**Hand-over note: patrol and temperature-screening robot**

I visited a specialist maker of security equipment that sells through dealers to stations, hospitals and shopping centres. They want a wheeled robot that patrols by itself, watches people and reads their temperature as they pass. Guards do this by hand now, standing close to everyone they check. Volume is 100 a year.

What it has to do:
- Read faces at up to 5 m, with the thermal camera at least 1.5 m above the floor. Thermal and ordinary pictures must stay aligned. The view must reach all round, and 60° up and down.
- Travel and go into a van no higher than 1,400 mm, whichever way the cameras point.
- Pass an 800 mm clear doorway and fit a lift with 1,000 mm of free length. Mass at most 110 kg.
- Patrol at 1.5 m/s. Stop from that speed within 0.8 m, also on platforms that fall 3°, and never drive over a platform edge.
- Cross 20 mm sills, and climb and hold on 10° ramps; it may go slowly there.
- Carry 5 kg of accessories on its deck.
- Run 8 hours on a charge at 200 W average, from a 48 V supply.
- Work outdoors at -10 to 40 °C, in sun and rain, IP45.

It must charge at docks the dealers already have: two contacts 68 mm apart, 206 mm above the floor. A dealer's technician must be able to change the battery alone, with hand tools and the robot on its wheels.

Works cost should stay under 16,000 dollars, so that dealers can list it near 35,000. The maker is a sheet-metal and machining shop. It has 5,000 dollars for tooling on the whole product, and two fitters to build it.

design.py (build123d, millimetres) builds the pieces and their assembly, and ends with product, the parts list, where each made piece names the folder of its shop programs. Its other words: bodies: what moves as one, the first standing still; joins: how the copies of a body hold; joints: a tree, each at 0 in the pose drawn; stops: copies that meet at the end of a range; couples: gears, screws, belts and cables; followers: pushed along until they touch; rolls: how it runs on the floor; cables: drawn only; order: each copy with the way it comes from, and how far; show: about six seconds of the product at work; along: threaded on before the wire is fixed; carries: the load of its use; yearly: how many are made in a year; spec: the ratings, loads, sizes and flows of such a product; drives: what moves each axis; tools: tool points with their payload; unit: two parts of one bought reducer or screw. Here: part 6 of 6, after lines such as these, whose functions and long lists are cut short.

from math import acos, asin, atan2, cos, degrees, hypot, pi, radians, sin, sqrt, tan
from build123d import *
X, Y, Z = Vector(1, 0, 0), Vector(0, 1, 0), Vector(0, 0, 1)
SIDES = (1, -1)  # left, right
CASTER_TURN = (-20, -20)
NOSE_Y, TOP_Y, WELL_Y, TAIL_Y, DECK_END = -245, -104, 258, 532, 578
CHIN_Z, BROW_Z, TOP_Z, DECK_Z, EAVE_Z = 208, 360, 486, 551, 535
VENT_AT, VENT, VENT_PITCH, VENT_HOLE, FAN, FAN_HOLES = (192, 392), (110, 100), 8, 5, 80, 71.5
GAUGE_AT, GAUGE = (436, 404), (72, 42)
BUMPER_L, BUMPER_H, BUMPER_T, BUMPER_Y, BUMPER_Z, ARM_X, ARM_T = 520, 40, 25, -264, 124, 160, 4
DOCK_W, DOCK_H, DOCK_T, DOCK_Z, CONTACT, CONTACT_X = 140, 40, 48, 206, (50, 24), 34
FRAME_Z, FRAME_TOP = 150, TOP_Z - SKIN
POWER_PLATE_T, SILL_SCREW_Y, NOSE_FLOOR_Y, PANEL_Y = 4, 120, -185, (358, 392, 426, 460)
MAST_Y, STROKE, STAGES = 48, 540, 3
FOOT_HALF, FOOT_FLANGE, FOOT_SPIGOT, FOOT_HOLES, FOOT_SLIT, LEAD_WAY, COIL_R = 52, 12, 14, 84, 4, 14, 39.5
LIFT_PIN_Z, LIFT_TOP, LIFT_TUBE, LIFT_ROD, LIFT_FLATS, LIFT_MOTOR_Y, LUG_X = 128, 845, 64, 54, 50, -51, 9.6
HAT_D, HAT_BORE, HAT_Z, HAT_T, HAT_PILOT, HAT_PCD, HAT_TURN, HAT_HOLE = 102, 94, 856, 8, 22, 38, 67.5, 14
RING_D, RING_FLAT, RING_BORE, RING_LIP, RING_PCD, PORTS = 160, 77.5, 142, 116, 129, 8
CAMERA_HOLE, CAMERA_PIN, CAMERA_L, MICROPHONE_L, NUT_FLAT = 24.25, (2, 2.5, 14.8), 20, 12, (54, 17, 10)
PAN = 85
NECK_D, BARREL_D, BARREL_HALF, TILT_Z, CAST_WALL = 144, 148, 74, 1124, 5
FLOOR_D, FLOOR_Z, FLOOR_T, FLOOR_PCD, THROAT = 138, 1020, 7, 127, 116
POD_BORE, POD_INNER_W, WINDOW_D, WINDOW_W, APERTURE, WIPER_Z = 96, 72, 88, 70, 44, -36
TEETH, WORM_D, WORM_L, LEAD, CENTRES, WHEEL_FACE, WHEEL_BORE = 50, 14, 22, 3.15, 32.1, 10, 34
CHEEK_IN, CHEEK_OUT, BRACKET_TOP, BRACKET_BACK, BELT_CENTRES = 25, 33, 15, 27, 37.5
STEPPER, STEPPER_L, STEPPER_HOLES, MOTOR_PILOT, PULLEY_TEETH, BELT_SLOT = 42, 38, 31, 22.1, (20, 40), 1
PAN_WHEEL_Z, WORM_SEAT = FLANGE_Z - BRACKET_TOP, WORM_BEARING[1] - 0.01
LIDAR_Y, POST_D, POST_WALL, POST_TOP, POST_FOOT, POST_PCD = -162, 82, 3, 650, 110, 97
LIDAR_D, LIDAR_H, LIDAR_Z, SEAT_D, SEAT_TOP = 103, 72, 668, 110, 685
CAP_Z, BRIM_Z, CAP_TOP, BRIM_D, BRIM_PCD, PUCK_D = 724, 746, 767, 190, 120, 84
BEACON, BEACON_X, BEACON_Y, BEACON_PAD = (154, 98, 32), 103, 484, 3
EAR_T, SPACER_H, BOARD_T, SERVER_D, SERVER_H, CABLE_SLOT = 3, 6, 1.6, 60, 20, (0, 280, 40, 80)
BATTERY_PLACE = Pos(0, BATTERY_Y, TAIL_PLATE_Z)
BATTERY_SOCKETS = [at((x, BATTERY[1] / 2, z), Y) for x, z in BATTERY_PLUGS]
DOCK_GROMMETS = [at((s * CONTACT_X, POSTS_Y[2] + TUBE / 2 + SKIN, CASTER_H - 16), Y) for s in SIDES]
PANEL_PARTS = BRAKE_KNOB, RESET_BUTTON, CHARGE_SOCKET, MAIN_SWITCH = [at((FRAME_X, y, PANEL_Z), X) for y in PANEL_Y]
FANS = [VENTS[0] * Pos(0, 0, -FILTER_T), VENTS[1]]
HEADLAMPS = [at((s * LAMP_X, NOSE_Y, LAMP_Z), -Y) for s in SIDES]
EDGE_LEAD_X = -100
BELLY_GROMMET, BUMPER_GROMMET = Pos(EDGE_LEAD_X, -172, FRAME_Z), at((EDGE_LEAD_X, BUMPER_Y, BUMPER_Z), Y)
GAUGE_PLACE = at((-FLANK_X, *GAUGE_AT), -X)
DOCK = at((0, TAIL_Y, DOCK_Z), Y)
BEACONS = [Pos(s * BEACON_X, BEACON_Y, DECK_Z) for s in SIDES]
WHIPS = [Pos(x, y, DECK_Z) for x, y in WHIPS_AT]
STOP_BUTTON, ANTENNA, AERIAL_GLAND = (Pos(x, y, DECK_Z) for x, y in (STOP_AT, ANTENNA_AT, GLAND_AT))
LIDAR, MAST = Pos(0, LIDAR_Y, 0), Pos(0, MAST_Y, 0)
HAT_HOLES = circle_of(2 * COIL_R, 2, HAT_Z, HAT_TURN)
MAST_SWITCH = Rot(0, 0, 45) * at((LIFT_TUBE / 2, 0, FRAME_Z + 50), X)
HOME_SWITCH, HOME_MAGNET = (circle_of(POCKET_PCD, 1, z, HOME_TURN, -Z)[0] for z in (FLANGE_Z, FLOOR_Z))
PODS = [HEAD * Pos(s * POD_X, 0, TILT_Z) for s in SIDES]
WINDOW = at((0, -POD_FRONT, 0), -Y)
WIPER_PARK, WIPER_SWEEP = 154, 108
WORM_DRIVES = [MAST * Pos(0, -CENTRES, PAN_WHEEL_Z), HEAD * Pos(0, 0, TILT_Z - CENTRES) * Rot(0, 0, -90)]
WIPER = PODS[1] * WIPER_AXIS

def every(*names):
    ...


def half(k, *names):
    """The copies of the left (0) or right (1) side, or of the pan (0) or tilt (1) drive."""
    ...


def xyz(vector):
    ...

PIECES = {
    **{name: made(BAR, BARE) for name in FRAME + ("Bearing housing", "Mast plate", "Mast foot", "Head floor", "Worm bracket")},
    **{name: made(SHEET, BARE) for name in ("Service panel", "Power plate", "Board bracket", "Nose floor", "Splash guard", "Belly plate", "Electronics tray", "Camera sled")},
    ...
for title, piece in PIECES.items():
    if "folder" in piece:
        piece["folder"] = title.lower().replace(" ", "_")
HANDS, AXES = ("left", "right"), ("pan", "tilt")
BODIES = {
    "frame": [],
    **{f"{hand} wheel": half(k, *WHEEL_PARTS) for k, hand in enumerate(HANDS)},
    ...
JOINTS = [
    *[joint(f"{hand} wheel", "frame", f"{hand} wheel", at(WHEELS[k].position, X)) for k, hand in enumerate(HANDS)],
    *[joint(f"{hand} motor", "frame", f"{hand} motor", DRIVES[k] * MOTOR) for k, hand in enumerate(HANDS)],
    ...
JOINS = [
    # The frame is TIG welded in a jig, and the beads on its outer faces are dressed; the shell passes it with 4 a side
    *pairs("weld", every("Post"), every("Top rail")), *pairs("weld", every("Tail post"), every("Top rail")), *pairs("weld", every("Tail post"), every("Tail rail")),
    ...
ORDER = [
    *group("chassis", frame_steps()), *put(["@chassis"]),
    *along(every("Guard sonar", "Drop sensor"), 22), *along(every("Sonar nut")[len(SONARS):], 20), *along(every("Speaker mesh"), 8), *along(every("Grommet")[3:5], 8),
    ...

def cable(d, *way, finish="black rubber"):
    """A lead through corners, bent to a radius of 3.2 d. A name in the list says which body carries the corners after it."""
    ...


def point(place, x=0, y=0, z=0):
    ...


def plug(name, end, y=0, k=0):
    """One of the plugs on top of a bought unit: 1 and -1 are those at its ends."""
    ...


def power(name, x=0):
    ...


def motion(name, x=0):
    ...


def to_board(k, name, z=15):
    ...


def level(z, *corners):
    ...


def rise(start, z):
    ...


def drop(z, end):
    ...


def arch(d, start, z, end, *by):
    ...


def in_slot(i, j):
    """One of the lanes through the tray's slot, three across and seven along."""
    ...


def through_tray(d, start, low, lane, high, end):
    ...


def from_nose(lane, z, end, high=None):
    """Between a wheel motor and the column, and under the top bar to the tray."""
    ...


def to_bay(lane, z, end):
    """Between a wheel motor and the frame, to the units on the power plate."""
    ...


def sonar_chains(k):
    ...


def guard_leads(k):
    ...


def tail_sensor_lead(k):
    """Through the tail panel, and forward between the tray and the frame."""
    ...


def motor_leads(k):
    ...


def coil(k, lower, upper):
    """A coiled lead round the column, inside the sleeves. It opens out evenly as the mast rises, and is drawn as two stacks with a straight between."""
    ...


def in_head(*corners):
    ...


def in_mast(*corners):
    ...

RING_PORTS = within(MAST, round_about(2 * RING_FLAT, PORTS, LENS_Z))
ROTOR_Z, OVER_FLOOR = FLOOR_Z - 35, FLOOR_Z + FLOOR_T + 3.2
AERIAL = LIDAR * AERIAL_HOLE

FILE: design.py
# Rails
#   48 V, battery 45 Ah, 40 A: main switch, power board; F1 30 A to the contactor and both servo drivers, F2 and F3 7.5 A to the two converters, F6 1 A to the gauge; all fuses are rated 80 V or more
#   charging: socket and dock contacts (5 A, dead until docked), each by a fuse of 7.5 A and a diode, to the battery's own charging port, whose 10 A fuse guards the 1 mm2 lead from that side; the port also feeds the battery's heater
#     its return is a net of its own, apart from the load's, so the pack's cut-off stops the charge; with the main switch off the battery charges and all else is dead
#   24 V, converter 10 A, through the buffer, which holds 7 A for 1.5 s: motion board; F1 5 A to the safety relay, F2 2 A to the mast, F3 2 A to the brakes, F4 2 A to lamps, beacons and fans, F5 0.5 A to the sonars
#   SAFE, the 24 V that the safety relay switches: the lift, and by F6 2 A and a core of the mast's lead the pan, tilt and wiper bridges
#   12 V, converter 12 A, 7 mm lead to the fuse block: 7.5 A to computer and lidar (1.5 mm2), 2 A to Ethernet switch and router (0.75 mm2), 3 A to the amplifier (0.5 mm2)
#   12 V 1 A and 3.3 V, regulators on each head board: cameras, microphones, video server; encoder, home switch and logic
# Drives and sensors
#   wheel motors (12 A rated, 30 A peak) and their 24 V brakes: each servo driver's motor and brake outputs, 7 mm lead; their encoders: the driver's feedback input, green lead
#   CAN, one line with 120 ohm at each end: right driver, left driver, motion board (with a short stub to the computer), lower head board, upper head board
#   lift motor (2.1 A), Hall counter and end switches: H-bridge U5 and inputs of the motion board, socket "lift"
#   pan stepper (1.2 A), encoder and home switch: lower head board; tilt stepper and encoder: upper head board, fed through the slip ring; after a slip the pan finds its switch and the tilt its stop
#   wiper and its park switch: H-bridge U5 and a pulled-up input of the upper head board
#   zoom and thermal cameras: one lead each for 12 V and Ethernet, with plugs that pass the tilt shaft, to the upper head board; from there through the slip ring to the video server's switch
#   ring cameras and microphones: a lead each to the video server, and that down the second coiled lead to the Ethernet switch
#   lidar: power and Ethernet from the computer; aerials: router; loudspeaker: amplifier
#   headlamps, beacons, fans: switches Q1 to Q3 of the motion board; sonars: its two RS-485 ports, each with a TVS array at its socket; its accelerometer reads the slope
#   the two level guard sonars also hang on the nose's RS-485 chain, so the computer has their ranges and steers round what is low
#   battery: charge, current and temperature by its RS-485 lead to the computer
# Safety relay
#   inputs, each by a lead of its own: stop button, reset button, brake knob's switch, safety edge, two guard sonars, two drop sensors, four floor sensors, mast switch, slope switch,
#     the buffer's supply-fail contact, the charging socket's pilot contact, and the power board's two optocouplers, which say that the socket or the dock is live
#   outputs: SAFE, the contactor, and a 12-core lead to each servo driver with two channels each for stop, creep, no forward and no reverse; by Ethernet the computer reads every input
#   stop (button, brake knob, supply failure, plug in the socket, raised mast on a slope): the drivers brake at once; 1 s later the contactor drops and the brakes fall in; the button also cuts SAFE
#   creep, 0.15 m/s: in reverse, on a slope over 3 deg, with anything within 1.2 m of a guard sonar, or where a far beam finds the floor 45 lower
#   no forward: the edge is pressed, something is within 0.35 m of a guard sonar, a drop sensor or a near beam finds the floor 100 lower or gone, or the dock, which the computer switches by radio, is still live
#   no reverse: a tail sensor finds the floor 100 lower or gone; both bars act on each wheel, so it cannot swing over an edge either
#   the floor sensors in the arches see from 0.33 to 0.82 m ahead of the axle and outside the tyres, so no angle shortens the warning; those in the tail 0.53 m behind the casters, across both tracks
#   from 1.5 m/s, with 0.1 s to react, it stops in 0.54 m, or 0.63 m down 3 deg, 0.72 m with the mast raised; from creep in 0.02 m, or 0.05 m down 15 deg
#   at creep the edge takes 3 to switch, 7.5 in its 50 ms and 4.5 to brake: 15 of its 16
#   the brake knob pulls both release levers against the sheaths' adjusters, and the robot then rolls by hand without power
# The leads of the battery, its door, the power plate, the lid, the head and the pods have 250 more than is drawn, so that these are plugged before they go in
CABLES = [
    cable(8, *rise(point(BATTERY_PLACE * BATTERY_SOCKETS[0], 4, -7, 11), 445), *level(445, (160, PANEL_Y[3])), point(MAIN_SWITCH, 0, 11, -28), finish="red rubber"),
    cable(8, *rise(point(MAIN_SWITCH, 0, 11, -16), 440), (181, 400, 440), (158, 370, 440), (158, 310, 470), (150, 240, 470), *drop(470, power("battery")), finish="red rubber"),
    cable(5, *rise(point(BATTERY_PLACE * BATTERY_SOCKETS[1], 0, -7, 11), 418), *level(418, (157, 488), (157, 250)), (157, 205, 456), *drop(456, power("charge")), finish="red rubber"),
    cable(4, *rise(point(BATTERY_PLACE * BATTERY_SOCKETS[2], 0, -7, 11), 444), *level(444, (-156, 492), (-156, 462), (-130, 436)), *level(484, (-130, 436)), *drop(484, plug("Computer", -1, 22))),
    through_tray(3, plug("Safety relay", 0.5, -9), 344, (1, -2), 426, power("sense")),
    cable(3, point(CHARGE_SOCKET, 0, -11, -26), *level(350, (171, PANEL_Y[2]), (171, 292), (120, 280)), *drop(350, plug("Safety relay", 0.5, 3))),
    cable(5, *rise(point(CHARGE_SOCKET, 0, 11, -28), 430), *level(430, (169, 330), (150, 250)), *drop(430, power("socket"))),
    *[cable(4, point(DOCK, s * CONTACT_X, 0, -8) + Z * 2, *level(hole.position.Z, (s * CONTACT_X, TAIL_Y - 8), (s * CONTACT_X, 245)), *level(345, (s * CONTACT_X, 245), in_slot(s, 2)),
            *level(439 + 2 * s, in_slot(s, 2), (26, 244)), *drop(439 + 2 * s, power("dock", 2 * s))) for s, hole in zip(SIDES, DOCK_GROMMETS)],
    cable(3, point(GAUGE_PLACE, z=-18), (-158, *GAUGE_AT), *level(446, (-158, GAUGE_AT[0]), (-158, 243), (-20, 230)), *drop(446, power("gauge"))),
    through_tray(7, plug("Contactor", 1, 12), 310, (1, 0), 462, power("drives")),
    through_tray(5, plug("Converter 24 V", -1), 340, (0, -2), 452, power("24 V")),
    through_tray(5, plug("Converter 12 V", -1), 356, (1, -3), 432, power("12 V")),
    through_tray(5, plug("Converter 24 V", 1), 336, (-1, -3), 508, plug("Supply buffer", -1, 4)),
    arch(5, plug("Supply buffer", -1, -4), 515, motion("supply")),
    through_tray(3, plug("Safety relay", -0.5, 3), 366, (-1, 1), 522, plug("Supply buffer", 1)),
    through_tray(3, plug("Safety relay", -0.5, -3), 361, (0, 2), 478, plug("Slope switch", -1)),
    through_tray(7, plug("Converter 12 V", 1), 296, (1, 1), 470, plug("Fuse block", -1, 4)),
    arch(6, plug("Fuse block", 1, 4), 492, plug("Computer", 1, -22)),
    arch(5, plug("Fuse block", 1, -4), 514, plug("Ethernet switch", 1, -14)),
    through_tray(4, plug("Amplifier", 1, -10), 304, (0, -1), 478, plug("Fuse block", -1, -4)),
    *motor_leads(0), *motor_leads(1),
    through_tray(4, plug("Servo driver", -1), 376, (0, -3), 438, motion("drives")),
    arch(4, plug("Servo driver", -1, 4), 275, plug("Servo driver", -1, 0, 1)),
    arch(3, plug("Contactor", -1, 12), 244, plug("Safety relay", -1, 15)),
    through_tray(4, plug("Safety relay", -1, 9), 350, (-1, -2), 446, motion("safety")),
    cable(5, point(STOP_BUTTON, 0, 11, -35), *level(DECK_Z - 35, (70, 150), in_slot(0, 0)), *level(384, in_slot(0, 0)), *drop(384, plug("Safety relay", -1, 3))),
    cable(3, point(RESET_BUTTON, 0, -11, -24), *level(370, (173, PANEL_Y[1]), (173, 290), (120, 270)), *drop(370, plug("Safety relay", -1, -3))),
    cable(3, point(BRAKE_KNOB, 0, -11, -18), *level(378, (179, PANEL_Y[0]), (179, 284), (120, 262)), *drop(378, plug("Safety relay", -1, -9))),
    cable(3, (EDGE_LEAD_X, BUMPER_Y - BUMPER_T, BUMPER_Z), *level(BUMPER_Z, BELLY_GROMMET.position), *level(294, BELLY_GROMMET.position), *to_bay(-122, 294, plug("Safety relay", -1, -15))),
    *guard_leads(0), *guard_leads(1), tail_sensor_lead(0), tail_sensor_lead(1),
    cable(3, *rise(point(MAST * MAST_SWITCH, 0, 13, 6), 262), *level(262, (0, 100), (0, 150)), *drop(262, plug("Safety relay", 0.5, -15))),
    through_tray(5, plug("Safety relay", 0.5, -3), 326, (-1, -1), 460, plug("Ethernet switch", 1, -4)),
    cable(6, *rise(point(MAST, 0, LIFT_MOTOR_Y, FRAME_Z + 140), 380), (-42, 20, 380), (-42, 60, 380), *level(447, (-70, 100), (-80, 160)), *drop(447, motion("lift"))),
    arch(5, plug("Computer", -1, -20), 490, plug("Ethernet switch", -1, -20)),
    arch(5, plug("Ethernet switch", 1, 24), 464, plug("Router", -1, 24)),
    arch(4, plug("Ethernet switch", 1, 12), 454, plug("Router", -1, 12)),
    through_tray(3, plug("Amplifier", -1, 10), 330, (1, -1), 484, plug("Computer", 1, 22)),
    arch(4, plug("Computer", -1, 8), 498, motion("computer")),
    cable(4, *rise(plug("Loudspeaker", 1), 285), *to_bay(122, 285, plug("Amplifier", 1, 10))),
    cable(6, point(LIDAR, 0, 18, LIDAR_Z), point(LIDAR, 0, 18, 630), point(LIDAR, 3, 0, 560), point(LIDAR, 3, 0, 400), *from_nose(39, 420, plug("Computer", 1), 504)),
    cable(2.5, *rise(point(LIDAR, z=CAP_TOP - 14), AERIAL.position.Z), point(AERIAL, z=11), point(LIDAR, 0, 66, POST_TOP), point(LIDAR, 0, 66, POST_TOP - 32), point(LIDAR, 0, 30, POST_TOP - 32),
          point(LIDAR, -14, 14, 580), point(LIDAR, -6, 0, 540), point(LIDAR, -6, 0, 410), *from_nose(46, 444, plug("Router", 1, -22), 486)),
    *[cable(3, point(whip, 0, -12, 7), point(whip, 0, -28, 10), point(whip, 0, -28, 42 - 4 * k), *level(DECK_Z + 42 - 4 * k, entry), *level(522 - 6 * k, entry), *drop(522 - 6 * k, plug("Router", 1, 8 * k + 6)))
      for k, (whip, entry) in enumerate(zip(WHIPS, (point(AERIAL_GLAND * Rot(0, 0, turn), 1.9) for turn in (240, 120, 0))))],
    cable(5, *rise(point(ANTENNA, z=-20), 500), *drop(476, plug("Router", 1, -11))),
    *[arch(4, point(beacon, z=BEACON_PAD), 526, motion("beacons", 2.5 * s)) for s, beacon in zip(SIDES, BEACONS)],
    *[cable(4, point(lamp, z=-30), point(lamp, z=-70), *from_nose(s * 45, 427 + 3 * s, motion("lamps", 2.5 * s))) for s, lamp in zip(SIDES, HEADLAMPS)],
    arch(3, point(FANS[0], 0, FAN / 2, -12), 444, motion("fans", 2), (156, 170), (60, 172)),
    cable(3, *rise(point(FANS[1], -FAN / 2 + 5, 20, -25), 330), *from_nose(38, 448, motion("fans", -2))),
    *sonar_chains(0), *sonar_chains(1),
    coil(0, [*rise(motion("mast"), 440), (3, 122, 440)], lambda hole: [*level(870, hole), *in_mast((20, 54, 890), (6, 64, 896), (-9.5, 64, 925)), *to_board(2, "supply", 24)]),
    coil(1, [*rise(plug("Ethernet switch", 1, -24), 468), (-3, 200, 468), (-3, 150, 432)], lambda hole: [*level(862, hole), point(MAST * HAT_HOLES[1], SERVER_D / 2 - COIL_R, 0, 16)]),
    cable(4, "mast", *to_board(2, "onward", 18)[::-1], *in_mast((40, 44, 905), (34, 14, 914), (2.7, 0, 914), (2.7, 0, ROTOR_Z))),
    cable(4, "mast", *in_mast((-2.7, 0, ROTOR_Z), (-2.7, 0, HAT_Z + SERVER_H))),
    cable(3, "mast", *to_board(2, "left pod", 19)[::-1], *in_mast((-36, 40, 896), (-20, 10, 892), (-20, 10, HAT_Z + SERVER_H))),
    *[cable(2.5, "mast", point(port, z=-(MICROPHONE_L, CAMERA_L)[k % 2]), point(port, z=SERVER_D / 2 + 2 - RING_FLAT)) for k, port in enumerate(RING_PORTS)],
    cable(4, "mast", *[point(WORM_DRIVES[0], x, 8, -BELT_CENTRES) for x in (CHEEK_IN - STEPPER_L, -48)], *in_mast((-48, 30, 910), (-36, 54, 910)), *to_board(2, "stepper", 18)),
    cable(3, "mast", point(WORM_DRIVES[0], -41, 13), *in_mast((-41, 42, PAN_WHEEL_Z), (-34, 52, PAN_WHEEL_Z - 6)), *to_board(2, "encoder")),
    cable(3, "mast", point(MAST * HOME_SWITCH, z=16), point(MAST * HOME_SWITCH, z=30), *in_mast((40, 48, 936)), *to_board(2, "home", 11)),
    cable(4, "head", *in_head((0, 0, FLOOR_Z + 2.5), (10, 0, OVER_FLOOR), (36, 0, OVER_FLOOR), (32, 42, OVER_FLOOR), (-30, 44, OVER_FLOOR), (-48, 30, 1034)), *to_board(3, "supply", 16)),
    cable(3, "head", *in_head((0, -6, FLOOR_Z + 2.5), (10, -6, OVER_FLOOR), (36, -6, OVER_FLOOR), (32, -42, OVER_FLOOR), (-30, -44, OVER_FLOOR), (-46, -36, 1060)), *to_board(3, "video")),
    cable(3, "head", *in_head((-10, STEPPER_L - CHEEK_IN, 1060), (-10, 44, 1060), (-46, 38, 1066)), *to_board(3, "stepper")),
    cable(3, "head", *in_head((-13, 41, TILT_Z - CENTRES), (-44, 41, TILT_Z - CENTRES), (-54, 20, 1070)), *to_board(3, "encoder")),
    *[cable(3.5, "head", *to_board(3, f"{hand} pod")[::-1], *in_head((-50, 26 + 3 * s, TILT_Z), (-32 + 6 * s, 24, TILT_Z + 40)), "pods", *in_head((-32 + 6 * s, 0, TILT_Z + 40), (-32 + 6 * s, 0, TILT_Z + 1.5)),
            point(pod, z=1.5), point(pod, 0, -16 - 2 * s, 1.5)) for s, hand, pod in zip(SIDES, HANDS, PODS)],
    cable(2.5, "head", *to_board(3, "wiper")[::-1], *in_head((-50, -26, TILT_Z), (-32, -22, TILT_Z + 30)), "pods", *in_head((-32, 0, TILT_Z + 30), (-32, 0, TILT_Z - 2.5)),
          point(PODS[1], 0, 0, -2.5), point(PODS[1], 0, 0, WIPER_Z), point(WIPER, z=-42)),
]

product = {
    "name": "Wheeled patrol and fever-screening robot",
    "yearly": 100,
    "pieces": PIECES,
    "bodies": BODIES,
    "joins": JOINS,
    "joints": JOINTS,
    "stops": [{"joint": "hatch", "at": 0, "between": ["Hatch-1", "Hatch frame-1"]}],
    "couples": [
        *[{"follows": f"{hand} motor", "drive": f"{hand} wheel", "ratio": 40 * SIDES[k], "between": half(k, "Reducer input", "Reducer output"), "unit": True} for k, hand in enumerate(HANDS)],
        *[{"follows": f"{axis} worm", "drive": axis, "ratio": -SIDES[k] * TEETH, "between": half(k, "Worm", "Worm wheel")} for k, axis in enumerate(AXES)],
        *[{"follows": f"{axis} motor", "drive": f"{axis} worm", "between": half(k, "Motor pulley", "Worm pulley"), "belt": f"Belt-{k + 1}"} for k, axis in enumerate(AXES)],
    ],
    "followers": [
        {"joint": "second sleeve", "between": ["Second guide ring-1", "Outer bush-1"], "toward": -1},
        {"joint": "third sleeve", "between": ["Third guide ring-1", "Second bush-1"], "toward": -1},
    ],
    # Its weight lies 152 behind the axle and 407 up, 487 with the mast raised: the casters lift at 366 or 306 N of braking, on the level or on a ramp
    # The drivers brake with 300 N at most, 260 with the mast raised, and go on braking on the buffer and their own current when the supply fails
    # The spring brakes (1.3 N m) fall in once it stands; their 520 N hold it on 15 deg with its 5 kg nearly twice over
    "drives": [
        # 1.27 N m x 40 x 0.9; a stepper's 0.2 N m at speed x 2 x 50 x 0.35
        *[{"joint": f"{hand} wheel", "by": half(k, "Servo stator", "Servo rotor"), "rated": 45, "peak": 110, "speed": 430, "brake": True} for k, hand in enumerate(HANDS)],
        {"joint": "lift", "by": every("Lift case", "Lift rod"), "rated": 500, "peak": 700, "speed": 20},
        *[{"joint": axis, "by": half(k, "Stepper stator", "Stepper rotor"), "rated": 6, "peak": 10, "speed": (40, 20)[k]} for k, axis in enumerate(AXES)],
        {"joint": "wiper", "by": every("Wiper motor", "Wiper shaft"), "rated": 0.15, "peak": 0.3, "speed": 180},
        *[{"joint": name, "by": half(k, "Fan frame", "Fan wheel"), "rated": 0.004, "peak": 0.006, "speed": 18000} for k, name in enumerate(("side fan", "belly fan"))],
    ],
    "tools": [{"on": "Thermal window-1", "at": xyz((PODS[0] * WINDOW).position), "payload_kg": 0}, {"on": "Lid-1", "at": [0, 200, DECK_Z], "payload_kg": 5}],
    "rolls": {"along": [0, -1, 0], "wheels": [[f"{hand} {kind}", f"{tyre}-{k + 1}"] for kind, tyre in (("wheel", "Tyre"), ("caster", "Caster tyre")) for k, hand in enumerate(HANDS)]},
    "carries": [{"on": ["Lid-1"], "newtons": 50}],
    "cables": CABLES,
    "order": ORDER,
    "show": [
        {"move": {"roll": 500, "pan": -PAN, **{f"{hand} swivel": -turn for hand, turn in zip(HANDS, CASTER_TURN)}}, "seconds": 1.5},
        {"move": {"lift": STROKE}, "seconds": 1.5},
        {"move": {"pan": -PAN - 50, "tilt": 20}, "seconds": 1},
        {"move": {"pan": -PAN + 50, "tilt": -15, "wiper": -WIPER_SWEEP}, "seconds": 1.2},
        {"move": {"roll": 0, "lift": 0, "pan": 0, "tilt": 0, "wiper": 0}, "seconds": 1.8},
    ],
    "spec": {"grams": 100000, "size": [None, None, 1200], "volts": 48, "watts": 200, "run_hours": 8, "ip": 45},
}
